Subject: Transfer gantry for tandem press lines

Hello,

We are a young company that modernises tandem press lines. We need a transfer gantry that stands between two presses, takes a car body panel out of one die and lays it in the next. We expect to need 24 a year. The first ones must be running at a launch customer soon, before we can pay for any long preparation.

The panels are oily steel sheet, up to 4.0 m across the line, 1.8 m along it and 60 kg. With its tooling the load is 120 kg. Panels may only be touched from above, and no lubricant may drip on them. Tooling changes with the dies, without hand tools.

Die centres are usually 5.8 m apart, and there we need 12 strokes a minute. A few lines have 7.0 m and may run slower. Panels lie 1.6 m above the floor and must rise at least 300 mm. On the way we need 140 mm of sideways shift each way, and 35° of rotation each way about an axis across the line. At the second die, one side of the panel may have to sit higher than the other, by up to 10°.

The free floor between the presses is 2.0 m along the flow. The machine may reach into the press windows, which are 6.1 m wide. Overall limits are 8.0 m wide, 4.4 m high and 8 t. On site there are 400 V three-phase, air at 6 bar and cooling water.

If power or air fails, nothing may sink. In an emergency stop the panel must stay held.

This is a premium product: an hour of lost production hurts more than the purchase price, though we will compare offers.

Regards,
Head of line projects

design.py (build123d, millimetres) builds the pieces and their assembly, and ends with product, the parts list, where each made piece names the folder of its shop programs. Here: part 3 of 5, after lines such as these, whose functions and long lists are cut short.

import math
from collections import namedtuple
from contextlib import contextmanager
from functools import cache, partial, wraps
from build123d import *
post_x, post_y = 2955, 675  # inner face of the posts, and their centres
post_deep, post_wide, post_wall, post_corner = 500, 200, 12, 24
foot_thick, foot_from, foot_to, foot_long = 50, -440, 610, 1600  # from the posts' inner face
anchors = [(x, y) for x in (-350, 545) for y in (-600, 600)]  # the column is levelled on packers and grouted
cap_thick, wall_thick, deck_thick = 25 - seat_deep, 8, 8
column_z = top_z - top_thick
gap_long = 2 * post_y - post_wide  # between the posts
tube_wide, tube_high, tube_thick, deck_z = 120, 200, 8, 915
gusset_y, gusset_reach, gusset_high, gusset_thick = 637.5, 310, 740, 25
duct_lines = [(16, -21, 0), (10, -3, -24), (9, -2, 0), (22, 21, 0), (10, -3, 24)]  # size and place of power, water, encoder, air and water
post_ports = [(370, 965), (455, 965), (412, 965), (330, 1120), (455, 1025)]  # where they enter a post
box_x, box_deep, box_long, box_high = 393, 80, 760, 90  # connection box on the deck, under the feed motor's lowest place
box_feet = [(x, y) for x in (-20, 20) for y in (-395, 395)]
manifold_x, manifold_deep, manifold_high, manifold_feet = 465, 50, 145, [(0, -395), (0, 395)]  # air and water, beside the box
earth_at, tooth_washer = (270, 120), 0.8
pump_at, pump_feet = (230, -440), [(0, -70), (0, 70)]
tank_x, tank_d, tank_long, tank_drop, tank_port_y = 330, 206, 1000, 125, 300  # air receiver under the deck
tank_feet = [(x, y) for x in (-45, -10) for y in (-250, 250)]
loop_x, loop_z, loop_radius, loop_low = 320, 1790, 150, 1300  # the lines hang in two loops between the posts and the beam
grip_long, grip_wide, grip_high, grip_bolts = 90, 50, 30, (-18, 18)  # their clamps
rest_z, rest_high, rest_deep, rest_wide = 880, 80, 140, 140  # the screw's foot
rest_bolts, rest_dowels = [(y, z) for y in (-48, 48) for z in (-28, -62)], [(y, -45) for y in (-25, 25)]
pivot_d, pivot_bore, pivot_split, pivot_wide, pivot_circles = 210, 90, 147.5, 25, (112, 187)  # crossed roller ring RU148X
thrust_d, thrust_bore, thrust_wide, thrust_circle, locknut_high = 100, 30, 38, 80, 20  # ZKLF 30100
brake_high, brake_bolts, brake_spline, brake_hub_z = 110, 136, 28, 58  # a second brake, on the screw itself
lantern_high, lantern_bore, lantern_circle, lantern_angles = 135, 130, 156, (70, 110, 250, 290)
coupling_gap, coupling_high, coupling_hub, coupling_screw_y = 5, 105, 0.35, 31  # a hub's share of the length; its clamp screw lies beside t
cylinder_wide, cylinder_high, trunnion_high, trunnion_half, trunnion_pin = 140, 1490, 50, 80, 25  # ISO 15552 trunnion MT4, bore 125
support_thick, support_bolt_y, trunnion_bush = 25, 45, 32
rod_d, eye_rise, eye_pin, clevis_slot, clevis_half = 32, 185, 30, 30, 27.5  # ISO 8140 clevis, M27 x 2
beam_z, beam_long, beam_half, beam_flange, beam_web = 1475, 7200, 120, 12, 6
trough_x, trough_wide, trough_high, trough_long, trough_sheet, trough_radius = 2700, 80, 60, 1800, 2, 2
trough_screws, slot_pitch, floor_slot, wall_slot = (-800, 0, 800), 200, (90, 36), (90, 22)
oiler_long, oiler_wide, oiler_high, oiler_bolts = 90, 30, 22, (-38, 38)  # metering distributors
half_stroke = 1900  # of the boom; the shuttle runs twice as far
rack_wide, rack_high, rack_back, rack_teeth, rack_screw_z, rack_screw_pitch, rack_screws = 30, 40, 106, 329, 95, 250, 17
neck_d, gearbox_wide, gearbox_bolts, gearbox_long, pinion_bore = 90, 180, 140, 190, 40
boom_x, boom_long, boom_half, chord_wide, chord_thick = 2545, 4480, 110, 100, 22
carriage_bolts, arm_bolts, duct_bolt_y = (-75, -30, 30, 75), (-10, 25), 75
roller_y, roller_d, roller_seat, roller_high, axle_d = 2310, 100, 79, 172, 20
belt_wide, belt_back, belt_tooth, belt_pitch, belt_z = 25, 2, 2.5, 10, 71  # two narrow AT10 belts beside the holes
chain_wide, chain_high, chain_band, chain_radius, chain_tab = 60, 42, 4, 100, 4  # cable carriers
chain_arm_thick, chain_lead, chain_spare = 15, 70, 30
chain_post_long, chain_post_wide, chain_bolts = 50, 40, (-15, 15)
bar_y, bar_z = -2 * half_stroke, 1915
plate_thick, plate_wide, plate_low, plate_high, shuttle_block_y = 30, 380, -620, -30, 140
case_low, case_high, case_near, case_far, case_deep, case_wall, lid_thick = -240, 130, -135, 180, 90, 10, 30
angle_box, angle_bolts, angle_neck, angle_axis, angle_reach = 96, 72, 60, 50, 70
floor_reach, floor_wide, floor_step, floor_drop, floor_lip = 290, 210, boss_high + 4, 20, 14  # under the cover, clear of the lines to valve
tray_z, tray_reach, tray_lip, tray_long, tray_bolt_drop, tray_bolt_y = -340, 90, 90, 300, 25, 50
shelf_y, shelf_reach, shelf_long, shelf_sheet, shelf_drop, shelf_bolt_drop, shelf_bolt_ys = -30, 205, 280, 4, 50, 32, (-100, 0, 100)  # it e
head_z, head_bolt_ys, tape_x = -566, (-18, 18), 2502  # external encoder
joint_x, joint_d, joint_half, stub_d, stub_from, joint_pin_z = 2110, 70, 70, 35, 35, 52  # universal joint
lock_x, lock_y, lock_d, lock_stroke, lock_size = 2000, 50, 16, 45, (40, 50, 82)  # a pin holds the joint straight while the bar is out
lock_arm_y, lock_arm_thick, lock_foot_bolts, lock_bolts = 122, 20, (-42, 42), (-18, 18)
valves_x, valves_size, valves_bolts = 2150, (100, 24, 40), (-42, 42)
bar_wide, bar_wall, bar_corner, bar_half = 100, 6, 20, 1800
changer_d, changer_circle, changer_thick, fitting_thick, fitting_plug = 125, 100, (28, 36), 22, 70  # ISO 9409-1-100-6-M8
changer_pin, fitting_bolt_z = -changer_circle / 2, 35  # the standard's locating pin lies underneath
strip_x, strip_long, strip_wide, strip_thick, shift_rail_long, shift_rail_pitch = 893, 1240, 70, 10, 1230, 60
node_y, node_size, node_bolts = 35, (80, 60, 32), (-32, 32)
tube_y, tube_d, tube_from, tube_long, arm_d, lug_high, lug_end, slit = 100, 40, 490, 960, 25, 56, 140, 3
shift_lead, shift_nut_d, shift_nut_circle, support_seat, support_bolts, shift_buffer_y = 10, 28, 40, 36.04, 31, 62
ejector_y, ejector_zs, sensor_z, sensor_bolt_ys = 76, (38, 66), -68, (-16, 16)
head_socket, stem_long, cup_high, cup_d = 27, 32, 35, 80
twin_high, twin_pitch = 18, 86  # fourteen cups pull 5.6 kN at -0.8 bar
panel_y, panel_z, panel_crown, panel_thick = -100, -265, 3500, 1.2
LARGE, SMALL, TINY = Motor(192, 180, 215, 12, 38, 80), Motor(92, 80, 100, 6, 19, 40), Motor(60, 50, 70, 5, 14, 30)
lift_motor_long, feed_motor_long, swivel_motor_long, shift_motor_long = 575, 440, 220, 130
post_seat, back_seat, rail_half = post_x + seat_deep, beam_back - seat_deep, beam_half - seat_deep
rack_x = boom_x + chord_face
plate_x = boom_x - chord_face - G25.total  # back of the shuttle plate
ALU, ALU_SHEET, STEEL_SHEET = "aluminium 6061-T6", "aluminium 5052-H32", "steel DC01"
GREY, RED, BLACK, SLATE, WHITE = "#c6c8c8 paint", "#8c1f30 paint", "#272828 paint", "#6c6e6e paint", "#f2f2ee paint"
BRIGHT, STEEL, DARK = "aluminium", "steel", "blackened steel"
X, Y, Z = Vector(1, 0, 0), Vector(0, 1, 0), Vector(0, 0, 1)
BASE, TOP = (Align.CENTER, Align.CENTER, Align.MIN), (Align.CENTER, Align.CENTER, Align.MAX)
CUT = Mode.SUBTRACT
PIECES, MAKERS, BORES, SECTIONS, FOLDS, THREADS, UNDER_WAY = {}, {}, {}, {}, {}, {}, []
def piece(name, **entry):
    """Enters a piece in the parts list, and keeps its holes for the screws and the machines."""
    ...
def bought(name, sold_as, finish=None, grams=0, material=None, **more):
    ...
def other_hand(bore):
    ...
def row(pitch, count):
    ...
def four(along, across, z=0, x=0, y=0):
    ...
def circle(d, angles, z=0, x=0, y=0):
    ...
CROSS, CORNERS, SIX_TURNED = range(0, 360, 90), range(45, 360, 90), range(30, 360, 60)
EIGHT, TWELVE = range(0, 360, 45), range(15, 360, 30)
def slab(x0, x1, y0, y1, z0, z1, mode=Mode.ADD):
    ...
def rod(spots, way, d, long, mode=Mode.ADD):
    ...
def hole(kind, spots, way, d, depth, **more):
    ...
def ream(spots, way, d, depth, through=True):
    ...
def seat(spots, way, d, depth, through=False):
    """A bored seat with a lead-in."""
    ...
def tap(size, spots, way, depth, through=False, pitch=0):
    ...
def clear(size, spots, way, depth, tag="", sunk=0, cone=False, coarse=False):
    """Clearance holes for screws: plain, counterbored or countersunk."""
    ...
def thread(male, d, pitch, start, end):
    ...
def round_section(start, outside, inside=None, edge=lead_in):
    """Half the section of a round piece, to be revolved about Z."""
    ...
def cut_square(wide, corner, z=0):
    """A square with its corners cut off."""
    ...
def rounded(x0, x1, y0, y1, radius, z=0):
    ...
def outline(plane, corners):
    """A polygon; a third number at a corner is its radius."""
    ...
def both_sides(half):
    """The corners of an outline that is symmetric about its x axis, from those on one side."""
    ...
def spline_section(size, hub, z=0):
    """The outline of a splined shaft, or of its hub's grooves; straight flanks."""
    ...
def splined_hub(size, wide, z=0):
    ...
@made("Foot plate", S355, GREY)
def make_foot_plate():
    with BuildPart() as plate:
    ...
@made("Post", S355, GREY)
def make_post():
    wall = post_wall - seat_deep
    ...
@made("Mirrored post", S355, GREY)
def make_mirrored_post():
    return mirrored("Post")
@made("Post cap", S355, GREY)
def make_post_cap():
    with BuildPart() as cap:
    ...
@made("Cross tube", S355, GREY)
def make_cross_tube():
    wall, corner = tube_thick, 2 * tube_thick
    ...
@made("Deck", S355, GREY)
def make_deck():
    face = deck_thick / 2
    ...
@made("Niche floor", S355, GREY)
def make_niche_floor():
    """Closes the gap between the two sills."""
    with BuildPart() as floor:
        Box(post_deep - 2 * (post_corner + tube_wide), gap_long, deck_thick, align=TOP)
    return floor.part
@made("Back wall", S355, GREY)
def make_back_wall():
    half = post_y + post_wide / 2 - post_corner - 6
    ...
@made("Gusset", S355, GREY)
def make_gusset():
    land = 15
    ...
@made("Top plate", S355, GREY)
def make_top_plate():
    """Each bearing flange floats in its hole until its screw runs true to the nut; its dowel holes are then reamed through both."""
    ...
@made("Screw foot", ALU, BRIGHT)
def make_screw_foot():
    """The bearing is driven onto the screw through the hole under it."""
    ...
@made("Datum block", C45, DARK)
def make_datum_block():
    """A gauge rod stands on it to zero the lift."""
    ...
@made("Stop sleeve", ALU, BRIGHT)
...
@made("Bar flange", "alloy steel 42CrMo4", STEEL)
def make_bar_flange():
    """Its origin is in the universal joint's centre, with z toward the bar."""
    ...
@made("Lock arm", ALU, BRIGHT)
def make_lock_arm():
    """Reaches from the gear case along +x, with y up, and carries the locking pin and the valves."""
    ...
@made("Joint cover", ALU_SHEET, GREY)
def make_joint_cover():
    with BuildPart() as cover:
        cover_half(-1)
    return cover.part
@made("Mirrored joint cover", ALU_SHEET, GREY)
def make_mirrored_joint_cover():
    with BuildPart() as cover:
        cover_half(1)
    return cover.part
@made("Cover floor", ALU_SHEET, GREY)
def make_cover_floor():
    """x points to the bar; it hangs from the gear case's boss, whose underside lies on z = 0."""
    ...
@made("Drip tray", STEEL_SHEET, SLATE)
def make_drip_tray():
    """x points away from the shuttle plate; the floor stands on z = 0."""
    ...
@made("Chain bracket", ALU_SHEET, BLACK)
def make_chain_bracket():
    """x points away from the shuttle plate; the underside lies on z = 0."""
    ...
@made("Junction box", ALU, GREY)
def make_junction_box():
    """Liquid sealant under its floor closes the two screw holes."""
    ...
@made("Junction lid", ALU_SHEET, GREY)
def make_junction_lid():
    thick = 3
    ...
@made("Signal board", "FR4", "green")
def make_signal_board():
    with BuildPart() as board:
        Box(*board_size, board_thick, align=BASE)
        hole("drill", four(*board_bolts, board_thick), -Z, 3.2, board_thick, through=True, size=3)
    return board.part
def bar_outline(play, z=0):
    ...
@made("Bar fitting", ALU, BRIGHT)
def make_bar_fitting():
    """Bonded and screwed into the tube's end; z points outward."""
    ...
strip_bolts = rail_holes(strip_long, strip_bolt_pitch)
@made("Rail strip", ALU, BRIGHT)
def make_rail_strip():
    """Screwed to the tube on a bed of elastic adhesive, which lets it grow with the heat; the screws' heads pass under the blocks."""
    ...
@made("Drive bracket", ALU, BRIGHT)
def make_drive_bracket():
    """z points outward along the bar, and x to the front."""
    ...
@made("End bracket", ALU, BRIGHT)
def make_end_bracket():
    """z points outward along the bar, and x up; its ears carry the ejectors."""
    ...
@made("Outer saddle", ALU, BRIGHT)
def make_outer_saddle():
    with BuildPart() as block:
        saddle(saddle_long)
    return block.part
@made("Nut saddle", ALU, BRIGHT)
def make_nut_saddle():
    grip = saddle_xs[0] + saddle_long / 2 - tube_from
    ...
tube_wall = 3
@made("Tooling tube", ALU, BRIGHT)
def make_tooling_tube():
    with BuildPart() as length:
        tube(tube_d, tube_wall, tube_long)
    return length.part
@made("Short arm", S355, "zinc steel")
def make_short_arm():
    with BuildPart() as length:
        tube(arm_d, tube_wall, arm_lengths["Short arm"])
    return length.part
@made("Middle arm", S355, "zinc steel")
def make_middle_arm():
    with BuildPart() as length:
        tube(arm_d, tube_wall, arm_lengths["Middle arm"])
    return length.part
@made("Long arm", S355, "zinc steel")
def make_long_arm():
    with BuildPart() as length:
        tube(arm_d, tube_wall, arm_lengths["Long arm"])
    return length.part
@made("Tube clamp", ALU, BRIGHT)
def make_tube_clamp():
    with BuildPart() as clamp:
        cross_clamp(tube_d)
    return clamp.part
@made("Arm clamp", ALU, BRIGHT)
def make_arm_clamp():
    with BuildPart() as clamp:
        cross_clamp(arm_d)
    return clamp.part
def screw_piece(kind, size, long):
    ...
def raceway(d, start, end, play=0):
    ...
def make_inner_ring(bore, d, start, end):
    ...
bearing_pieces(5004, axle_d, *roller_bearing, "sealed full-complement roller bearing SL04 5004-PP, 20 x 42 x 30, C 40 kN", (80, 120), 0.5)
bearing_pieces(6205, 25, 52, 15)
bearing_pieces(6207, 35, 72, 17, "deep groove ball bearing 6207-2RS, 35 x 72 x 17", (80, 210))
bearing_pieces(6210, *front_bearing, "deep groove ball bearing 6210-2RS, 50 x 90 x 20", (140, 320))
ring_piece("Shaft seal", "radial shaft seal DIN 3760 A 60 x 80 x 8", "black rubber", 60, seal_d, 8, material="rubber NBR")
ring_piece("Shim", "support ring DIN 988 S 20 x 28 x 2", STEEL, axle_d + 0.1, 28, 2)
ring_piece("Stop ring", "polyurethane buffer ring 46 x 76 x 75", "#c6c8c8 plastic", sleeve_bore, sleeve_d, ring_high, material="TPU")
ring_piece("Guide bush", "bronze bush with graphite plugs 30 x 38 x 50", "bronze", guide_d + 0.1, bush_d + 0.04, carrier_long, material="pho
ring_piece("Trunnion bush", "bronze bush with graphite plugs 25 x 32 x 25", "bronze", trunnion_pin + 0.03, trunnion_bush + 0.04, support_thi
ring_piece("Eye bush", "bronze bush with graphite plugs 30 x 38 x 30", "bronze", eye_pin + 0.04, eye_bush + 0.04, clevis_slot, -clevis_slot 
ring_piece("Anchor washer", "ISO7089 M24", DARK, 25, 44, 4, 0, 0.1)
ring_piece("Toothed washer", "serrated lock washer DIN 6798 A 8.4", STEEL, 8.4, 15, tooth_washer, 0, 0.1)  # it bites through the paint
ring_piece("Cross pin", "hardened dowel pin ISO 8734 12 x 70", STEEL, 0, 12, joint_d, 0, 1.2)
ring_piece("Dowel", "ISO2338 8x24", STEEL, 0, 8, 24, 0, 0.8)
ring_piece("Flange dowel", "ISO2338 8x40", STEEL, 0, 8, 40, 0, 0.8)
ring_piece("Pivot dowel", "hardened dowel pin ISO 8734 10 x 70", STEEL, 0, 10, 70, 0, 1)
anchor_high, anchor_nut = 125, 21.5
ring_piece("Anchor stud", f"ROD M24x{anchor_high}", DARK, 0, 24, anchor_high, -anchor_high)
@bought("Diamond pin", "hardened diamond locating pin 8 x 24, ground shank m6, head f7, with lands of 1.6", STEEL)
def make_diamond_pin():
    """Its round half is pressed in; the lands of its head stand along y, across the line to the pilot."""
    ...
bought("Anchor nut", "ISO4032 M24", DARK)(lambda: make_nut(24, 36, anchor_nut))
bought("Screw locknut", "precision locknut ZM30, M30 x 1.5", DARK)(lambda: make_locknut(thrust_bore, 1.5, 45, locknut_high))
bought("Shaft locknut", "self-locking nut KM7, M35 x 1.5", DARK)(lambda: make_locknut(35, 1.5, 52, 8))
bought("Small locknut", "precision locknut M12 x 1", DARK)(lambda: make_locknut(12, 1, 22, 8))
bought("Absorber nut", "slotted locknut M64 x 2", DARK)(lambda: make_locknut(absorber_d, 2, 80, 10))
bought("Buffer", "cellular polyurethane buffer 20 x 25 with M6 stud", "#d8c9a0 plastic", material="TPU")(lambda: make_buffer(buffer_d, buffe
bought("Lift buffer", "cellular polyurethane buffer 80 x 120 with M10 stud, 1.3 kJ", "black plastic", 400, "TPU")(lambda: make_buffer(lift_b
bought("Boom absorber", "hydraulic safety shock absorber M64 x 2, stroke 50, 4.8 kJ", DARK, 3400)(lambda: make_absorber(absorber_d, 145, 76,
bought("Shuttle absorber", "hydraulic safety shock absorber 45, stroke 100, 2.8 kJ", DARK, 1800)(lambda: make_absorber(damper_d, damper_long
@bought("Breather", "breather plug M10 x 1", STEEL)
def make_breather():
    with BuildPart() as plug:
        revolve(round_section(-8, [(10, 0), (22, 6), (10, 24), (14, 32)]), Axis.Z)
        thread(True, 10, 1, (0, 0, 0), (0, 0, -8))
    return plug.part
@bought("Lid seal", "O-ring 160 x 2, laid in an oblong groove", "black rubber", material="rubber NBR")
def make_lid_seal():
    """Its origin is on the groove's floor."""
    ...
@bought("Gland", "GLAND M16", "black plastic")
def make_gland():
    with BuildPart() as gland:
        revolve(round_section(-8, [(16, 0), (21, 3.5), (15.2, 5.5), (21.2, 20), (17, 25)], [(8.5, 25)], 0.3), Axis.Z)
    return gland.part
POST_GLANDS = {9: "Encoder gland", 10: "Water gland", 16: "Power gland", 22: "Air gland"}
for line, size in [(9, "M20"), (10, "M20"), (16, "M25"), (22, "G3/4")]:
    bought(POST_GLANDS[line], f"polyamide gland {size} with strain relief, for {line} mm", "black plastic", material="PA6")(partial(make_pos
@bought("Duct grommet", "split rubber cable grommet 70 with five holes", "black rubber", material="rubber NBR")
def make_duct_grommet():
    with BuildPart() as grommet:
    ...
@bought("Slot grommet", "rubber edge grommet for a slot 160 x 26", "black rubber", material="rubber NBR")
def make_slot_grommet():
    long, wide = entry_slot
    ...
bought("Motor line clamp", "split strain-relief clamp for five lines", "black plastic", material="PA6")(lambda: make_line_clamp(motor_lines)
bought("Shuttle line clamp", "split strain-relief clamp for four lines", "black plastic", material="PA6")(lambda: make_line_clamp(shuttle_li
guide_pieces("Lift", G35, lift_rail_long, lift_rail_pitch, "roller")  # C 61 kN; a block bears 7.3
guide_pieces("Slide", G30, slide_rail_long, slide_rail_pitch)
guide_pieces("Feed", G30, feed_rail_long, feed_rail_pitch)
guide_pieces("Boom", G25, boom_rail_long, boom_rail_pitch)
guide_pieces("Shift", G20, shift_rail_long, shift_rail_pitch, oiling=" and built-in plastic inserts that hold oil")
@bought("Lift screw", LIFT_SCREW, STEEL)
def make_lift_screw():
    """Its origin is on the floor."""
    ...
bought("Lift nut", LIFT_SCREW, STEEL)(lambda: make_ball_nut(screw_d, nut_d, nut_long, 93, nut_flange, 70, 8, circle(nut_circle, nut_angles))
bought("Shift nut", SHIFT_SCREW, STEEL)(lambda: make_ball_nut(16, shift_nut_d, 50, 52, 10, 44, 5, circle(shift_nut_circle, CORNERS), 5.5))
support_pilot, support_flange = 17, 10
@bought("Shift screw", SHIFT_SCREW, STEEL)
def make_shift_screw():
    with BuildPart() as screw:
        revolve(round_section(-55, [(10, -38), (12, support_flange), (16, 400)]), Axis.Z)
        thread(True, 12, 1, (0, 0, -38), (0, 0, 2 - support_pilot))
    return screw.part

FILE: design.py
SUPPORT, THRUST = "ball screw fixed-end bearing unit FK12", "double-row axial angular contact bearing ZKLF 30100-2RS"
PIVOT = "crossed roller bearing RU148X, 90 x 210 x 25"
bought("Support inner ring", SUPPORT, STEEL)(lambda: make_inner_ring(12, 19, -support_pilot, support_flange))
bought("Thrust inner ring", THRUST, STEEL)(lambda: make_inner_ring(thrust_bore, 51, 0, thrust_wide))


@bought("Support housing", SUPPORT, DARK)
def make_support_housing():
    with BuildPart() as housing:
        rod([(0, 0, 0)], -Z, 36, support_pilot)
        extrude(cut_square(44, 3), support_flange)
        revolve(round_section(-support_pilot, raceway(19, -support_pilot, support_flange, 0.05), edge=0.01), Axis.Z, mode=CUT)
        clear(4, four(support_bolts, support_bolts, support_flange), -Z, support_flange, sunk=4.5)
    return housing.part


@bought("Thrust outer ring", THRUST, STEEL)
def make_thrust_outer_ring():
    with BuildPart() as ring:
        revolve(round_section(0, [(thrust_d, thrust_wide)], raceway(51, 0, thrust_wide, 0.05), 0.3), Axis.Z)
        clear(8, circle(thrust_circle, EIGHT, thrust_wide), -Z, thrust_wide)
    return ring.part


@bought("Pivot outer ring", PIVOT, STEEL)
def make_pivot_outer_ring():
    with BuildPart() as ring:
        revolve(round_section(0, [(pivot_d, pivot_wide)], raceway(pivot_split, 0, pivot_wide, 0.05), 0.3), Axis.Z)
        clear(8, circle(pivot_circles[1], TWELVE, pivot_wide), -Z, pivot_wide, sunk=8.6)
    return ring.part


@bought("Pivot inner ring", PIVOT, STEEL)
def make_pivot_inner_ring():
    with BuildPart() as ring:
        revolve(round_section(0, raceway(pivot_split, 0, pivot_wide), [(pivot_bore, pivot_wide)], 0.3), Axis.Z)
        tap(8, circle(pivot_circles[0], TWELVE, pivot_wide), -Z, pivot_wide, through=True)
    return ring.part


def make_coupling(d, long, bores):
    hub, folds = coupling_hub * long, 9
    bellows = [(d * (0.92 if k % 2 else 0.78), hub + (long - 2 * hub) * (k + 1) / folds) for k in range(folds)]
    with BuildPart() as coupling:
        revolve(round_section(0, [(d, hub), *bellows, (d, long)], [(bores[0], hub), (0.7 * d, long - hub), (bores[1], long)], 0.3), Axis.Z)
    return coupling.part


bought("Lift coupling", "bellows coupling 200 N m with clamp hubs 25 and 38", BRIGHT, 1700)(lambda: make_coupling(90, coupling_high, (25, LARGE.shaft)))
bought("Shift coupling", "bellows coupling 4.5 N m with clamp hubs 14 and 10", BRIGHT, 70)(lambda: make_coupling(32, 48, (TINY.shaft, 10)))

BRAKE = "spring-applied safety brake 24 V 50 W, 200 N m, with servo flanges, splined hub N28 x 1.25 and release switch"
brake_disc = (150, 66, 80)


@bought("Screw brake", BRAKE, BLACK, 15000)
def make_screw_brake():
    (d, low, high), top = brake_disc, brake_high + 4
    with BuildPart() as brake:
        extrude(cut_square(LARGE.wide, 22), brake_high)
        rod([(0, 0, 0)], Z, lantern_bore - 0.05, top)
        revolve(round_section(0, [(lantern_bore, brake_hub_z + 2), (47, low - 0.5), (d + 1, high + 0.5), (47, top)], edge=0.01), Axis.Z, mode=CUT)
        clear(10, four(brake_bolts, brake_bolts, brake_high), -Z, brake_high, sunk=60)
        tap(10, circle(lantern_circle, lantern_angles, brake_high), -Z, 18)
    return brake.part


@bought("Brake rotor", BRAKE, STEEL, 1500)
def make_brake_rotor():
    (d, low, high), top = brake_disc, brake_high + coupling_gap
    with BuildPart() as rotor:
        revolve(round_section(brake_hub_z, [(46, low), (d, high), (46, top)]), Axis.Z)
        splined_hub(brake_spline, top - brake_hub_z, brake_hub_z)
    return rotor.part


# ---------------------------------------------------------------- bought: drives
# A motor's origin is on its flange; its shaft points to -z and its plugs stand toward +x.


def rotor_steps(motor, long, gap=0):
    """Shaft, magnets, brake disc and encoder disc."""
    journal = motor.shaft + 2 + gap / 20
    discs = [(0.5, 0.12, 0.64), (0.6, 0.72, 0.75), (0.3, 0.88, 0.9)]
    return [step for d, start, end in discs for step in [(journal, start * long - gap / 2), (d * motor.wide + gap, end * long + gap / 2)]]


def make_rotor(motor, long):
    with BuildPart() as rotor:
        revolve(round_section(-motor.shaft_long, [(motor.shaft, 0), *rotor_steps(motor, long)], edge=0.3), Axis.Z)
    return rotor.part


def motor_plugs(motor, long):
    """Where the power and the encoder cable leave, toward the flange; the small motors have one hybrid cable."""
    plugs = [(0.6 * motor.wide + 4, 0, 0.5 * long), (0.58 * motor.wide + 4, 0, 0.86 * long)]
    return plugs if motor == LARGE else plugs[:1]


def make_stator(motor, long):
    wide, flange, head, seam = motor.wide, round(motor.wide / 10), 0.52 * long, 0.84 * long
    with BuildPart() as stator:
        extrude(cut_square(wide, wide / 10), flange)
        extrude(cut_square(0.875 * wide, 0.17 * wide + 2), head)
        extrude(cut_square(0.98 * wide, 0.15 * wide, head), long - head)
        chamfer(stator.edges().group_by(Axis.Z)[-1], wide / 32)
        extrude(cut_square(wide, wide / 10, seam) - cut_square(0.96 * wide, 0.15 * wide, seam), wide / 100, mode=CUT)  # the encoder cover's seam
        rod([(0, 0, 0)], -Z, motor.spigot, wide / 64 + 1)
        for (x, _, z), across, high in zip(motor_plugs(motor, long), (0.22 * wide, 0.1 * wide), (0.12 * long, 0.08 * long)):
            slab(0.4 * wide, x + 0.08 * wide, -across, across, z + 12, z + 12 + high)
            rod([(x, 0, z)], Z, 0.14 * wide, 12)
        revolve(round_section(-5, rotor_steps(motor, long, 1), edge=0.01), Axis.Z, mode=CUT)
        clear(motor.bolt, circle(motor.circle, CORNERS, flange), -Z, flange)
    return stator.part


def motor_pieces(name, rating, motor, long, grams):
    sold_as = f"synchronous servo motor {rating}, with 24 V brake, thermal protector and absolute encoder"
    bought(f"{name} motor", sold_as, BLACK, 0.8 * grams)(lambda: make_stator(motor, long))
    bought(f"{name} rotor", sold_as, STEEL, 0.2 * grams)(lambda: make_rotor(motor, long))


motor_pieces("Lift", "400 V 17.5 kW 70 N m, water-cooled", LARGE, lift_motor_long, 78000)
motor_pieces("Feed", "400 V 22 kW 70 N m, water-cooled", LARGE, feed_motor_long, 55000)
motor_pieces("Swivel", "400 V 1.25 kW 4 N m", SMALL, swivel_motor_long, 6000)
motor_pieces("Shift", "400 V 0.4 kW 1.27 N m", TINY, shift_motor_long, 1700)

FEED_GEARBOX, ANGLE_GEARBOX = "planetary gearbox 5:1, 600 N m, with long neck, spline W40 x 2 and clamp hub", "right-angle planetary gearbox 20:1, 240 N m, with spline W22 x 1.25 and clamp hub"
neck_long, feed_shoulder = back_seat - rack_x - rack_wide - 3, rack_x + rack_wide - back_seat


def output_shaft(end, shoulder, bore, steps, screw):
    revolve(round_section(shoulder, steps), Axis.Z)
    extrude(spline_section(bore, False, end), shoulder - end, dir=Z)
    tap(screw, [(0, 0, end)], Z, 2.2 * screw)


@bought("Feed gearbox", FEED_GEARBOX, BLACK, 19000)
def make_feed_gearbox():
    flange, adapter = 20, gearbox_long - 25
    with BuildPart() as case:
        revolve(round_section(-neck_long, [(neck_d, 0), (150, adapter)]), Axis.Z)
        extrude(cut_square(gearbox_wide, 12), flange)
        extrude(cut_square(LARGE.wide, 20, adapter), gearbox_long - adapter)
        revolve(round_section(-neck_long, [(50.06, 30), (122, 100), (72, gearbox_long - 5), (LARGE.spigot + 0.04, gearbox_long)], edge=0.01), Axis.Z, mode=CUT)
        clear(12, four(gearbox_bolts, gearbox_bolts, flange), -Z, flange)
        tap(LARGE.bolt, circle(LARGE.circle, CORNERS, gearbox_long), -Z, gearbox_long - adapter, through=True)
    return case.part


@bought("Feed output", FEED_GEARBOX, STEEL, 7000)
def make_feed_output():
    with BuildPart() as shaft:
        output_shaft(feed_shoulder - rack_wide + 1, feed_shoulder, pinion_bore, [(50, 30.5), (120, 99)], 10)
        rod([(0, 0, 99)], -Z, 25, 40, CUT)
    return shaft.part


@bought("Feed input", FEED_GEARBOX, STEEL, 1800)
def make_feed_input():
    with BuildPart() as hub:
        revolve(round_section(60, [(24, 100.5), (71.9, gearbox_long - 6)]), Axis.Z)
        rod([(0, 0, gearbox_long)], -Z, LARGE.shaft, LARGE.shaft_long + 2, CUT)
    return hub.part


angle_shoulder = gear_z + gear_wide + 2 + joint_x - plate_x


@bought("Angle gearbox", ANGLE_GEARBOX, BRIGHT, 3200)
def make_angle_gearbox():
    """Its neck points to -z, and its motor lies along +x."""
    half, face = angle_box / 2, [(angle_reach, 0, angle_axis)]
    with BuildPart() as case:
        extrude(cut_square(angle_box, 4), 2 * angle_axis)
        slab(half, angle_reach, -SMALL.wide / 2, SMALL.wide / 2, angle_axis - SMALL.wide / 2, angle_axis + SMALL.wide / 2)
        rod([(0, 0, 0)], -Z, angle_neck, plate_thick + lid_thick)
        for side in (-1, 1):  # ribbed side covers
            with Locations(*[(x, side * half, angle_axis) for x in row(16, 4)]):
                Box(9, 6, 60, mode=CUT)
        revolve(round_section(-plate_thick - lid_thick, [(28.06, 9.5), (72, 32.5)], edge=0.01), Axis.Z, mode=CUT)
        rod(face, -X, SMALL.spigot + 0.04, 3, CUT)
        rod(face, -X, 36.06, 81, CUT)
        tap(8, four(angle_bolts, angle_bolts), Z, 17)
        tap(SMALL.bolt, [(angle_reach, u, angle_axis + v) for u, v, _ in circle(SMALL.circle, CORNERS)], -X, 14)
    return case.part


@bought("Angle output", ANGLE_GEARBOX, STEEL, 1000)
def make_angle_output():
    with BuildPart() as shaft:
        output_shaft(angle_shoulder - swivel_pinion_wide + 0.5, angle_shoulder, swivel_pinion_bore, [(28, 10), (70, 31.7)], 6)
    return shaft.part


@bought("Angle input", ANGLE_GEARBOX, STEEL, 280)
def make_angle_input():
    with BuildPart() as hub:
        revolve(round_section(-80, [(36, -4)]), Axis.Z)
        rod([(0, 0, 0)], -Z, SMALL.shaft, SMALL.shaft_long + 1, CUT)
    return hub.part


CYLINDER = "air cylinder ISO 15552, 125 x 1300, with G3/4 port, trunnion flange and rod clevis"
cylinder_bore, piston_z = 125, 1350
air_port = (cylinder_wide / 2 + 14, 0, 70)


@bought("Cylinder barrel", CYLINDER, BRIGHT, 24000)
def make_cylinder_barrel():
    """Its origin is between the trunnions, which lie along x."""
    half, cap = cylinder_wide / 2, 50
    top, collar = cylinder_high, trunnion_high / 2
    with BuildPart() as barrel:
        extrude(rounded(-trunnion_half + 0.1, trunnion_half - 0.1, -half - 6, half + 6, 12, -collar), trunnion_high)
        extrude(rounded(-half, half, -half, half, 14, collar), cap + 20)
        extrude(rounded(3 - half, half - 3, 3 - half, half - 3, 38), top)
        extrude(rounded(-half, half, -half, half, 30, top - cap), cap)
        with BuildSketch(Plane.XY.offset(collar + cap + 20)):  # sensor slots
            with PolarLocations(half - 3, 4):
                with Locations((0, -20), (0, 20)):
                    Rectangle(6, 6)
        extrude(amount=top - collar - 2 * cap - 20, mode=CUT)
        rod([(-trunnion_half - support_thick, 0, 0)], X, trunnion_pin - 0.05, 2 * (trunnion_half + support_thick))
        rod([air_port], -X, 32, 20)
        rod([(0, 0, -collar)], Z, rod_d + 0.06, top / 2, CUT)
        rod([(0, 0, collar + cap)], Z, cylinder_bore, top - 2 * cap - collar, CUT)
        rod(four(110, 110, top), -Z, 12, 8, CUT)
        rod([(0, 0, top)], Z, 60, 6)
    return barrel.part


@bought("Cylinder rod", CYLINDER, "chrome", 11000)
def make_cylinder_rod():
    """Its origin is in the clevis pin, which lies along x."""
    with BuildPart() as piston:
        revolve(round_section(70, [(48, 110), (rod_d, piston_z), (cylinder_bore - 0.2, piston_z + 40)]), Axis.Z)
        slab(-clevis_half, clevis_half, -clevis_half, clevis_half, -38, 80)
        slab(-clevis_slot / 2 - 0.1, clevis_slot / 2 + 0.1, -clevis_half, clevis_half, -38, 54, CUT)
        rod([(-clevis_half, 0, 0)], X, eye_pin + 0.05, 2 * clevis_half, CUT)
    return piston.part


@bought("Belt", "steel-cord polyurethane timing belt 25 AT10, 9510 long", "#8c1f30 plastic", material="TPU")
def make_belt():
    with BuildPart() as belt:
        with BuildSketch():
            SlotCenterToCenter(2 * roller_y, roller_seat + 2 * (belt_tooth + belt_back))
            SlotCenterToCenter(2 * roller_y, roller_seat, mode=CUT)
            Rectangle(2 * roller_y, roller_seat + 2 * belt_tooth, mode=CUT)
        extrude(amount=belt_wide / 2, both=True)
    return belt.part


JOINT = "needle-bearing universal joint DIN 808, 35 x 70 x 140"


@bought("Joint yoke", JOINT, DARK)
def make_joint_yoke():
    with BuildPart() as yoke:
        extrude(outline(Plane.XZ, [(-15, 30), (-15, -15, 14), (15, -15, 14), (15, 30)]), joint_d / 2, both=True)
        slab(-15, 15, -20, 20, -15, 30, CUT)
        rod([(0, 0, 30)], Z, joint_d, joint_half - 30)
        rod([(0, 0, -15)], Z, joint_d, joint_half + 15, Mode.INTERSECT)
        rod([(0, -joint_d / 2, 0)], Y, 16.05, joint_d, CUT)
        seat([(0, 0, joint_half)], -Z, stub_d, joint_half - stub_from + 1)
        ream([(joint_d / 2, 0, joint_pin_z)], -X, 12, joint_d)
    return yoke.part


@bought("Joint cross", JOINT, STEEL)
def make_joint_cross():
    with BuildPart() as cross:
        Box(26, 26, 26)
        for way in (X, Y):
            rod([way * -19.95], way, 22, 39.9)
            rod([way * -33], way, 16, 66)
    return cross.part


CHANGER = "side-entry tool changer 125, spring-locked and air-released, with lock sensor and air and electric contacts"
module_y = 86  # the air and the electric module stand beside the master

@bought("Changer master", CHANGER, BRIGHT, 1500)
def make_changer_master():
    """x is up, and z points to the bar; its slot flares toward the top."""
    thick = changer_thick[1]
    with BuildPart() as master:
        revolve(round_section(0, [(changer_d, thick)]), Axis.Z)
        for way in (-1, 1):
            slab(-85, 10, way * (changer_d / 2 - 6), way * (module_y + 24), 0, thick)
            slab(-85, -10, way * (changer_d / 2 + 1), way * (module_y + 24), thick, thick + changer_thick[0])
        seat([(0, 0, 0)], Z, 63, 6)
        for z, wide in [(thick - 10, 40), (thick - 20, 60)]:
            rod([(0, 0, z)], Z, wide, 10, CUT)
            extrude(outline(Plane.XY.offset(z), both_sides([(0, wide / 2), (30, wide / 2), (changer_d / 2, wide / 2 + 5)])), 10, dir=Z, mode=CUT)
        tap(8, circle(changer_circle, SIX_TURNED), Z, 13)
        ream([(changer_pin, 0, 0)], Z, 8.02, 12, through=False)
    return master.part


@bought("Changer plate", CHANGER, BRIGHT, 1200)
def make_changer_plate():
    """x is up, and z points away from the bar; its key drops into the master from above."""
    thick = changer_thick[0]
    with BuildPart() as plate:
        revolve(round_section(-5, [(62.95, 0), (changer_d, thick)]), Axis.Z)
        for z, wide, long in [(thick, 39.96, 10), (thick + 10, 59.96, 9.9)]:
            rod([(0, 0, z)], Z, wide, long)
            slab(0, 30, -wide / 2, wide / 2, z, z + long)
        clear(8, circle(changer_circle, SIX_TURNED, thick), -Z, thick, sunk=12)
        ream([(changer_pin, 0, 0)], Z, 8.02, 14, through=False)
    return plate.part


LOCK = "air cylinder 25 x 45 with hardened locking pin 16, spring return and two end switches"
lock_guide, lock_piston = 20, 12


@bought("Lock cylinder", LOCK, BRIGHT, 330)
def make_lock_cylinder():
    """Its pin comes out along +z."""
    wide, high, long = lock_size
    with BuildPart() as body:
        Box(wide, high, long, align=TOP)
        rod([(0, 0, 0)], -Z, lock_d - 0.04, lock_guide, CUT)
        rod([(0, 0, -lock_guide)], -Z, 25, lock_stroke + lock_piston, CUT)
        clear(6, [(-wide / 2, y, lock_y - lock_arm_y) for y in lock_bolts], X, wide)
    return body.part


@bought("Lock pin", LOCK, STEEL, 130)
def make_lock_pin():
    back = -lock_guide - lock_stroke
    with BuildPart() as pin:
        revolve(round_section(back - lock_piston, [(24.9, back), (lock_d - 0.1, 0)], edge=1.5), Axis.Z)
    return pin.part


@bought("Changer valves", "valve terminal 24 V 4 W with bus node, two 3/2 valves and four inputs", SLATE, 300)
def make_changer_valves():
    with BuildPart() as valves:
        Box(*valves_size, align=BASE)
        clear(4, [(x, 0, valves_size[2]) for x in valves_bolts], -Z, valves_size[2])
    return valves.part


@bought("Bus node", "bus node 24 V 2 W, IP67, with four outputs, four inputs and terminator", SLATE, 200)
def make_bus_node():
    long, wide, high = node_size
    with BuildPart() as node:
        extrude(rounded(-long / 2, long / 2, -wide / 2, wide / 2, 4), high)
        clear(4, [(x, 0, high) for x in node_bolts], -Z, high)
    return node.part


# ---------------------------------------------------------------- bought: air, oil and electrics


carrier_bend, carrier_end = chain_lead + half_stroke + chain_spare, 25


def make_carrier(moving_y):
    """A cable carrier from its fixed end's screw along +x, round its bend and back to the moving end."""
    bend, half, middle = carrier_bend, chain_wide / 2, chain_radius + chain_high / 2
    end, top = moving_y + carrier_end + 3, 2 * middle

    def band(outer, inner, wide, mode=Mode.ADD):
        with BuildSketch(Plane.XZ) as side:
            for radius, how in [(middle - outer, Mode.ADD), (middle - inner, CUT)]:
                with Locations((bend, middle)):
                    Circle(radius, mode=how)
            with Locations((bend, middle)):
                Rectangle(top, 2 * top, align=(Align.MAX, Align.CENTER), mode=CUT)
            for start, z in [(chain_lead, outer), (end, top - inner)]:
                with Locations((start, z)):
                    Rectangle(bend - start, inner - outer, align=(Align.MIN, Align.MIN))
        extrude(side.sketch, wide, both=True, mode=mode)

    with BuildPart() as carrier:
        band(0, chain_high, half)
        band(-1, chain_tab, half - chain_band, CUT)
        band(chain_tab + 2, chain_high - 3, half - chain_band, CUT)
        with Locations(*[(x, 0, chain_high) for x in range(chain_lead + 35, bend - 30, 50)]):
            Box(30, chain_wide - 2 * chain_band, 4, align=TOP, mode=CUT)
        slab(-15, chain_lead + 5, -half, half, 0, chain_tab)
        clear(6, [(0, 0, chain_tab)], -Z, chain_tab)
    return carrier.part


@bought("Carrier end", "moving end bracket for a cable carrier 52 x 33", "black plastic", 50, "PA6-GF30")
def make_carrier_end():
    half = chain_wide / 2
    with BuildPart() as bracket:
        slab(-carrier_end, carrier_end, -half, half, 0, chain_high)
        slab(-carrier_end, carrier_end, chain_band - half, half - chain_band, chain_tab, chain_high, CUT)
        clear(6, [(x, 0, chain_tab) for x in chain_bolts], -Z, chain_tab, cone=True)
    return bracket.part


beam_chain_y = trough_screws[-1] - trough_long / 2  # the carriers' fixed ends
boom_chain_y = -half_stroke - duct_bolt_y
CARRIER = "polyamide cable carrier 52 x 33, bend radius 100, self-supporting to 2.5 m, {} long"
bought("Beam carrier", CARRIER.format(2420), "black plastic", 3100, "PA6-GF30")(lambda: make_carrier(beam_chain_y + half_stroke))
bought("Boom carrier", CARRIER.format(2360), "black plastic", 3000, "PA6-GF30")(lambda: make_carrier(boom_chain_y - bar_y - shelf_y))


@bought("Air receiver", "air receiver 30 l, 11 bar, with two G3/4 ports, safety valve, drain and feet", GREY, 14000)
def make_air_receiver():
    """Lies along y; its origin is under the deck."""
    wall = 2.5
    with BuildPart() as tank:
        with BuildSketch(Plane.XY.offset(-tank_drop)) as half:
            RectangleRounded(tank_d, tank_long, 70)
            split(bisect_by=Plane.YZ)
        revolve(half.sketch, Axis((0, 0, -tank_drop), Y))
        for y in {y for _, y in tank_feet}:
            slab(-60, 60, y - 15, y + 15, -45, 0)
        rod([(0, y, -30) for y in (-tank_port_y, tank_port_y)], Z, 32, 30 + deck_thick + 15)
        tap(10, [(x, y, 0) for x, y in tank_feet], -Z, 15)
        with BuildSketch(Plane.XY.offset(-tank_drop)) as room:
            RectangleRounded(tank_d - 2 * wall, tank_long - 2 * wall, 70 - wall)
            split(bisect_by=Plane.YZ)
        revolve(room.sketch, Axis((0, 0, -tank_drop), Y), mode=CUT)
        rod([(0, y, -40) for y in (-tank_port_y, tank_port_y)], Z, 18, 80, CUT)
    return tank.part


@bought("Connection box", "connection box IP65 with supply sockets and 400 V 63 A terminals", GREY, 9000)
def make_connection_box():
    with BuildPart() as box:
        extrude(rounded(-box_deep / 2, box_deep / 2, -box_long / 2, box_long / 2, 6), box_high)
        slab(-box_deep / 2 + 6, box_deep / 2 - 6, -box_long / 2 - 30, box_long / 2 + 30, 0, 3)
        slab(-box_deep / 2 - 3, 0, 15 - box_long / 2, box_long / 2 - 15, 15, box_high - 15)
        clear(6, [(x, y, 3) for x, y in box_feet], -Z, 3, coarse=True)
    return box.part


@bought("Service manifold", "air and cooling water manifold with filter regulator and flow switches", BRIGHT, 6000)
def make_service_manifold():
    with BuildPart() as manifold:
        Box(manifold_deep, box_long, manifold_high, align=BASE)
        Box(manifold_deep, box_long + 60, 3, align=BASE)
        clear(6, [(x, y, 3) for x, y in manifold_feet], -Z, 3, coarse=True)
    return manifold.part


@bought("Oil pump", "electric lubrication pump 24 V 15 W, 1 l", BLACK, 1800)
def make_oil_pump():
    with BuildPart() as pump:
        extrude(rounded(-45, 45, -82, 82, 8), 4)
        extrude(rounded(-45, 45, -52, 52, 8), 60)
        rod([(0, 0, 60)], Z, 88, 110)
        clear(6, [(x, y, 4) for x, y in pump_feet], -Z, 4)
    return pump.part


@bought("Oil distributor", "single-line oil distributor with six metering valves", BRIGHT, 200)
def make_oil_distributor():
    with BuildPart() as block:
        Box(oiler_long, oiler_wide, oiler_high, align=BASE)
        clear(5, [(x, 0, oiler_high) for x in oiler_bolts], -Z, oiler_high)
    return block.part


@bought("Tray mat", "self-adhesive oil-absorbent mat 8 thick", "#6c6e6e plastic", material="felt")
def make_tray_mat():
    with BuildPart() as mat:
        slab(6, tray_reach - 5, 1 - tray_long / 2, tray_long / 2 - 1, 0, 8)
    return mat.part


@bought("Floor mat", "self-adhesive oil-absorbent mat 8 thick, 254 x 208", "#6c6e6e plastic", material="felt")
def make_floor_mat():
    with BuildPart() as mat:
        slab(floor_step + 6, floor_reach - 6, 1 - floor_wide / 2, floor_wide / 2 - 1, 0, 8)
    return mat.part


nozzle_high = 22


@bought("Oil nozzle", "metering oil nozzle with side inlet and M6 stud", "brass", material="brass C360")
def make_oil_nozzle():
    with BuildPart() as nozzle:
        revolve(round_section(-8, [(6, 0), (12, nozzle_high + 6)]), Axis.Z)
        thread(True, 6, 1, (0, 0, 0), (0, 0, -8))
    return nozzle.part


@bought("Earth lug", "crimp ring lug 16 mm2 for M8", "tin", material="copper")
def make_earth_lug():
    with BuildPart() as lug:
        extrude(rounded(-8, 30, -8, 8, 7), 2)
        rod([(14, 0, 4.5)], X, 9, 18)
        clear(8, [(0, 0, 2)], -Z, 2)
    return lug.part


@bought("Encoder head", "magnetic absolute encoder head 24 V 2 W, SSI", "black plastic", 70)
def make_encoder_head():
    """x is up; it reads the tape above it."""
    with BuildPart() as head:
        slab(-10, 10, -26, 26, 0, 6)
        slab(-10, beam_z - boom_half - bar_z - head_z - 2.5, -12, 12, 0, tape_x - plate_x + 7)
        clear(4, [(0, y, 6) for y in head_bolt_ys], -Z, 6)
    return head.part


@bought("Encoder tape", "self-adhesive magnetic scale tape 10 x 1.5", DARK)
def make_encoder_tape():
    with BuildPart() as tape:
        Box(10, 2 * half_stroke + 150, 1.5, align=BASE)
    return tape.part


ejector_long = 40


@bought("Ejector", "compact vacuum ejector 24 V 3 W with valves, check valve, vacuum switch and silencer", SLATE, 150)
def make_ejector():
    with BuildPart() as ejector:
        extrude(rounded(-24, 24, -13, 13, 3), ejector_long)
        rod([(0, 0, ejector_long)], Z, 16, 30)
        clear(5, [(x, 0, ejector_long) for x in row(ejector_zs[1] - ejector_zs[0], 2)], -Z, ejector_long)
    return ejector.part


@bought("Part sensor", "optical distance sensor 24 V 1 W", "black plastic", 35)
def make_part_sensor():
    with BuildPart() as sensor:
        extrude(rounded(-12, 12, -22, 22, 2), 20)
        rod([(-12, 0, 10)], -X, 12, 2)
        clear(4, [(0, y, 20) for y in sensor_bolt_ys], -Z, 20)
    return sensor.part


# ---------------------------------------------------------------- bought: crossbar and tooling

motor_port_x, ejector_port_x, port_d = 100, 1700, 36


@bought("Bar grommet", "open rubber cable grommet 36 x 32", "black rubber", material="rubber NBR")
def make_bar_grommet():
    with BuildPart() as grommet:
        revolve(round_section(-bar_wall - 1, [(port_d + 0.4, 0), (port_d + 6, 1.5)], [(32, 1.5)], 0.3), Axis.Z)
    return grommet.part


@bought("Bar tube", "high-modulus carbon-fibre square tube 100 x 100 x 6, E 280 GPa, with threaded inserts, cut and drilled to order", "#1d1e20 plastic", 12000, "carbon fibre")
def make_bar_tube():
    """Runs along z, with x up; the cables leave it underneath."""
    half, insert = bar_wide / 2, 13
    with BuildPart() as tube_:
        extrude(bar_outline(0), bar_half, both=True)
        extrude(bar_outline(-bar_wall), bar_half, both=True, mode=CUT)
        for side, tag in ((1, "fitting"), (-1, "other end")):
            rod([(0, 0, side * z) for z in (motor_port_x, ejector_port_x)], -X, port_d, bar_wide, CUT)
            spots = [(half, 0, side * (strip_x + x)) for x in strip_bolts]
            rod(spots, -X, 14, insert)
            tap(6, spots, -X, insert, through=True)
            for way in (X, Y, -X, -Y):
                clear(8, [way * half + Z * side * (bar_half - fitting_bolt_z)], -way, bar_wall, tag, cone=True)
    return tube_.part


HEAD_UNIT = "lockable swivel head with clamp socket for 25 tube, vacuum port and G3/8"
cup_thread = (16.66, 1.337)


@bought("Head fork", HEAD_UNIT, BRIGHT)
def make_head_fork():
    """Its origin is in the hinge, which lies along y; z runs up the arm."""
    with BuildPart() as fork:
        rod([(0, -15, 0)], Y, 26, 30)
        slab(-13, 13, -15, 15, 0, 20)
        revolve(round_section(18, [(34, head_socket + 30)], edge=1), Axis.Z)
        slab(-20, 20, -7, 7, -20, 16, CUT)
        rod([(0, -7, 0)], Y, 10, 14)
        rod([(0, 0, head_socket)], Z, arm_d, 30, CUT)
    return fork.part


@bought("Head stem", HEAD_UNIT, BRIGHT)
def make_head_stem():
    with BuildPart() as stem:
        rod([(0, -7, 0)], Y, 26, 14)
        slab(-9, 9, -7, 7, -20, 0)
        rod([(0, 0, -20)], -Z, 26, stem_long - 20)
        rod([(0, -7, 0)], Y, 10, 14, CUT)
        hole("tap", [(0, 0, -stem_long)], Z, cup_thread[0], 10.5, size=cup_thread[0], pitch=cup_thread[1])
    return stem.part


@bought("Tube plug", "ribbed plug for 25 x 3 tube", "#b9bbbb plastic", material="LDPE")
def make_tube_plug():
    with BuildPart() as plug:
        revolve(round_section(-11, [(arm_d - 2 * tube_wall + 0.04, 0), (arm_d, 3)]), Axis.Z)
    return plug.part


@bought("Tube cap", "push-on end cap for 40 tube", SLATE, material="PA6")
def make_tube_cap():
    with BuildPart() as cap:
        revolve(round_section(-25, [(tube_d + 6, 5)], edge=1), Axis.Z)
        rod([(0, 0, 0)], -Z, tube_d - 0.04, 25, CUT)
    return cap.part


@bought("Twin holder", "holder for two suction cups with G3/8 stud and locknut", BRIGHT, material=ALU)
def make_twin_holder():
    """Its origin is on its shoulder."""
    size, pitch = cup_thread
    with BuildPart() as holder:
        with BuildSketch():
            SlotCenterToCenter(twin_pitch, 30)
        extrude(amount=-twin_high)
        rod([(0, 0, 0)], Z, size, 8)
        thread(True, size, pitch, (0, 0, 0), (0, 0, 8))
        hole("tap", [(x, 0, -twin_high) for x in row(twin_pitch, 2)], Z, size, 10.5, size=size, pitch=pitch)
    return holder.part


@bought("Suction cup", "bell suction cup 80 with tread for oily sheet and G3/8 stud", "#b9bbbb plastic", material="rubber NBR")
def make_suction_cup():
    """Its origin is on its shoulder."""
    lip, stud = cup_d / 2, cup_thread[0] / 2
    outside = [(stud, 8), (stud, 0), (15, 0), (15, -12), (24, -17), (lip - 4, 6 - cup_high), (lip, -cup_high)]
    inside = [(lip - 5, -cup_high), (21, -23), (3, -20), (3, 8)]
    with BuildPart() as cup:
        revolve(outline(Plane.XZ, outside + inside), Axis.Z)
        thread(True, *cup_thread, (0, 0, 0), (0, 0, 8))
    return cup.part


# The body side's edges, each from corner to corner, and its two door openings
panel_edges = [
    [(-1820, -130), (-1740, -20), (-1510, 220), (-1140, 520), (-740, 840), (-620, 910)],
    [(-620, 910), (-430, 880), (-80, 820), (380, 810), (1150, 800)],
    [(1150, 800), (1450, 630), (1730, 380), (2050, 30), (2150, -180), (2130, -330)],
    [(2130, -330), (1960, -280), (1760, -250), (1560, -280), (1420, -380), (1340, -530), (1320, -660), (1370, -810)],
    [(1370, -810), (810, -820), (-240, -820), (-810, -770), (-1160, -710)],
    [(-1160, -710), (-1310, -550), (-1370, -290)],
    [(-1370, -290), (-1480, -260), (-1750, -250)],
    [(-1750, -250), (-1790, -190), (-1820, -130)],
]
panel_doors = [
    [(-970, -510, 60), (-1050, 130, 40), (-870, 170, 200), (-570, 460, 400), (-200, 560, 300), (70, 380, 150), (0, 50, 600), (110, -550, 70)],
    [(210, -520, 70), (130, -200, 600), (130, 550, 70), (1000, 570, 600), (1560, 110, 50), (1110, -80, 300), (980, -250, 300), (970, -550, 70)],
]


@bought("Body side", "pressed steel body side, the work piece", "#5a6f8f paint", material=STEEL_SHEET, prop=True)
def make_body_side():
    """Its origin is on the bar's axis."""
    with BuildPart() as panel:
        with BuildSketch():
            with BuildLine():
                for edge in panel_edges:
                    Spline(*edge)
            make_face()
            for door in panel_doors:
                add(outline(Plane.XY, door), mode=CUT)
        extrude(amount=2 * panel_z)
        axis = [(-panel_crown, panel_y, panel_z - panel_crown)]
        rod(axis, X, 2 * panel_crown, 2 * panel_crown, Mode.INTERSECT)
        rod(axis, X, 2 * (panel_crown - panel_thick), 2 * panel_crown, CUT)
    return panel.part


# ---------------------------------------------------------------- assembly

OTHER_HAND = {name: "Mirrored " + name.lower() for name in ("Post", "Beam flange", "Back plate", "Shuttle plate", "Case lid", "Gear case", "Joint cover")}
OTHER_HAND |= {left: right for right, left in OTHER_HAND.items()}
TURNED_ON_THE_LEFT = {"Rack": (-1, 1), "Deck": (1, -1), "Middle web": (1, -1), "Lock arm": (1, -1)}  # signs of the piece's x and z

Copy = namedtuple("Copy", "name piece plane body")
PLACES, BODIES, JOINS, STEPS, MOUNTED = {}, {"frame": []}, [], [[]], []
JOINTS, LOOPS, COUPLES, DRIVES, TOOLS, CABLES = [], [], [], [], [], []


def names(*parts):
    return [part.name for part in parts]


def join(how, first, *others):
    JOINS.extend([other.name, first.name, how] for other in others)

class Side:
    """Builds one side of the machine from the sizes of the right one."""

    def __init__(self, hand):
        self.hand, self.name, self.body = hand, "right" if hand > 0 else "left", "frame"

    def xyz(self, v):
        v = Vector(v)
        return [round(c, 6) + 0.0 for c in (self.hand * v.X, v.Y, v.Z)]

    def own(self, name):
        return name if name in ("frame", "bar") else f"{self.name} {name}"

    def place(self, piece, at, x=X, z=Z, body=None):
        """A copy with its origin at `at`, and its own x and z along x and z."""
        plane, body, shown, signs = Plane(Vector(at), x_dir=x, z_dir=z), body or self.body, piece, (1, 1)
        if self.hand < 0:
            shown, signs = OTHER_HAND.get(piece, piece), TURNED_ON_THE_LEFT.get(piece, signs)
        places = PLACES.setdefault(shown, [])
        places.append(Plane(self.xyz(at), x_dir=self.xyz(x * signs[0]), z_dir=self.xyz(z * signs[1])).location)
        copy = Copy(f"{shown}-{len(places)}", piece, plane, body)
        BODIES.setdefault(self.own(body), []).append(copy.name)
        return copy

    def step(self, way, travel, *parts):
        STEPS[-1].append({"put": names(*parts), "from": self.xyz(way), "travel": travel})

    def fit(self, piece, at, way, travel, x=X, z=Z, body=None):
        copy = self.place(piece, at, x, z, body)
        self.step(way, travel, copy)
        return copy

    def fit_unit(self, way, travel, *parts):
        """The parts of one bought unit, each as (piece, at, x, z, body)."""
        unit = [self.place(*part) for part in parts]
        self.step(way, travel, *unit)
        return unit

    def fit_bearing(self, number, at, z, way, travel, inner_body):
        x = Z if z.Z == 0 else X
        return self.fit_unit(way, travel, (f"Outer ring {number}", at, x, z, None), (f"Inner ring {number}", at, x, z, inner_body))

    def screw(self, copy, long, tag="", kind="Cap", sideways=0, before=(), further=0):
        """Puts a screw into each of a copy's clearance holes; one that is hemmed in comes from `further` off, or `sideways` so far first."""
        MAKERS[copy.piece]()
        rows = {}
        for bore in [bore for bore in BORES[copy.piece] if bore.kind == "drill" and bore.size and bore.tag == tag]:
            if self.hand < 0 and copy.piece not in OTHER_HAND | TURNED_ON_THE_LEFT:
                bore = other_hand(bore)
            seat_at, travel = copy.plane.from_local_coords(bore.at + bore.way * bore.sunk), long + bore.sunk + 2 + further + bore.size * bool(sideways)
            out = copy.plane.origin - copy.plane.from_local_coords(bore.way)
            screw = self.place(screw_piece("Countersunk" if bore.cone else kind, bore.size, long), seat_at, Plane((0, 0, 0), z_dir=out).x_dir, out, copy.body)
            if sideways:
                away = copy.plane.x_dir * math.copysign(sideways, bore.at.X)
                STEPS[-1].append({"put": [screw.name], "path": [self.xyz(move) for move in (out * travel, away, *before)]})
            else:
                rows.setdefault((tuple(round(c, 6) for c in out), travel), []).append(screw)
        for (out, travel), screws in rows.items():
            self.step(out, travel, *screws)

    @contextmanager
    def aside(self, name, way=None, travel=0):
        """What is built inside is put in as one group."""
        STEPS.append([])
        yield
        steps = STEPS.pop()
        STEPS[-1].append({"group": self.own(name), "steps": steps})
        STEPS[-1].append({"put": ["@" + self.own(name)], "from": self.xyz(way), "travel": travel})

    def joint(self, name, kind, on, moves, at, axis, **more):
        JOINTS.append({"name": self.own(name), "type": kind, "on": self.own(on), "moves": self.own(moves), "at": self.xyz(at), "axis": list(axis), **more})

    def loop(self, first, second, at, axis):
        LOOPS.append({"between": [self.own(first), self.own(second)], "at": self.xyz(at), "axis": list(axis)})

    def couple(self, follows, drive, ratio, follower, driver, **more):
        COUPLES.append({"follows": self.own(follows), "drive": self.own(drive), "ratio": round(ratio, 6), "between": names(follower, driver), **more})

    def cable(self, d, finish, *corners):
        """Corners are points, each on the body and with the radius last named; that is four diameters at first."""
        points, through, radius = [], [], 4 * d
        for corner in corners:
            if isinstance(corner, str):
                body = self.own(corner)
            elif isinstance(corner, (int, float)):
                radius = corner
            else:
                points.append((body, Vector(corner), radius))
        runs = [b[1] - a[1] for a, b in zip(points, points[1:])]
        for (body, point, radius), before, after in zip(points, [runs[0]] + runs, runs + [runs[-1]]):
            turn = math.radians(before.get_angle(after))
            back = min(max(radius * math.tan(turn / 2), 2 * d * (turn > 0.001)), 0.499 * before.length, 0.499 * after.length)
            ends = [(point - before.normalized() * back, before), (point + after.normalized() * back, after)]
            through += [[body, [round(c, 1) for c in self.xyz(at)], self.xyz(way.normalized())] for at, way in ends[: 1 + (back > 1)]]
        CABLES.append({"d": d, "finish": finish, "through": through})

    def drive(self, joint, motor, rated, peak, speed, **more):
        DRIVES.append({"joint": self.own(joint), "by": names(*motor), "rated": rated, "peak": peak, "speed": speed, "brake": True, **more})


LINE_CLAMPS = [("Motor line clamp", -1), ("Shuttle line clamp", 1)]


def build_column(s):
    s.body = "frame"
    foot = s.fit("Foot plate", (post_x, 0, 0), Z, 60)
    posts = [s.fit(name, (post_x, y, foot_thick), Z, 60) for name, y in (("Post", -post_y), ("Mirrored post", post_y))]
    front, rear = post_x + post_corner + tube_wide / 2, post_x + post_deep - post_corner - tube_wide / 2
    sills = [s.fit("Cross tube", (x, 0, foot_thick + tube_high / 2), way, 200) for x, way in ((front, -X), (rear, X))]
    join("weld", s.fit("Niche floor", (post_x + post_deep / 2, 0, foot_thick + tube_high - 2 * tube_thick), Z, 40), *sills)
    tie = s.fit("Cross tube", (front, 0, deck_z - tube_high / 2), -X, 200)
    wall = s.fit("Back wall", (post_x + post_deep, 0, 0), X, 30, Z, X)
    deck = s.fit("Deck", (post_x, 0, deck_z + deck_thick / 2), -X, 550)
    join("weld", foot, *posts, *sills, wall)
    for post, way in zip(posts, (-1, 1)):
        cap = s.fit("Post cap", (post_x, way * post_y, column_z - cap_thick), Z, 40)
        gusset = s.fit("Gusset", (post_x, way * gusset_y, foot_thick), -X, 40)
        join("weld", post, cap, gusset, wall, deck, tie, *sills)
        join("weld", foot, gusset)
        join("press", post, *[s.fit("Dowel", (post_seat + 11, way * post_y + y, rest_z + z), -X, 20, Z, -X) for y, z in rest_dowels])
        for (x, z), (d, _, _) in zip(post_ports, duct_lines):
            s.fit(POST_GLANDS[d], (post_x + x, way * gap_long / 2, z), Y * -way, 15, X, Y * -way)
    for name, way in LINE_CLAMPS:
        s.screw(s.fit(name, (post_x + loop_x, way * (gap_long / 2 - grip_long), loop_z), Y * -way, 30, X, Y * way), 100, "post")
    for x, y in anchors:
        stud = s.fit("Anchor stud", (post_x + x, y, anchor_high), Z, anchor_high + 5)
        s.fit("Anchor washer", (post_x + x, y, foot_thick), Z, anchor_high)
        for k in range(2):
            s.fit("Anchor nut", (post_x + x, y, foot_thick + 4 + k * anchor_nut), Z, anchor_high)
        MOUNTED.append(stud.name)
    MOUNTED.append(foot.name)
    STEPS[-1].append({"put": names(s.place("Air receiver", (post_x + tank_x, 0, deck_z))), "path": [[0, 0, -350], s.xyz(X * -600)]})
    s.screw(deck, 20)
    s.screw(s.fit("Connection box", (post_x + box_x, 0, deck_z + deck_thick), Z, 60), 10)
    s.screw(s.fit("Service manifold", (post_x + manifold_x, 0, deck_z + deck_thick), Z, 200), 10)
    earth = Vector(post_x + earth_at[0], earth_at[1], deck_z + deck_thick)
    s.fit("Toothed washer", earth, Z, 20)
    s.screw(s.fit("Earth lug", earth + Z * tooth_washer, Z, 20), 12)
    s.screw(s.fit("Oil pump", (post_x + pump_at[0], pump_at[1], deck_z + deck_thick), Z, 60), 12)
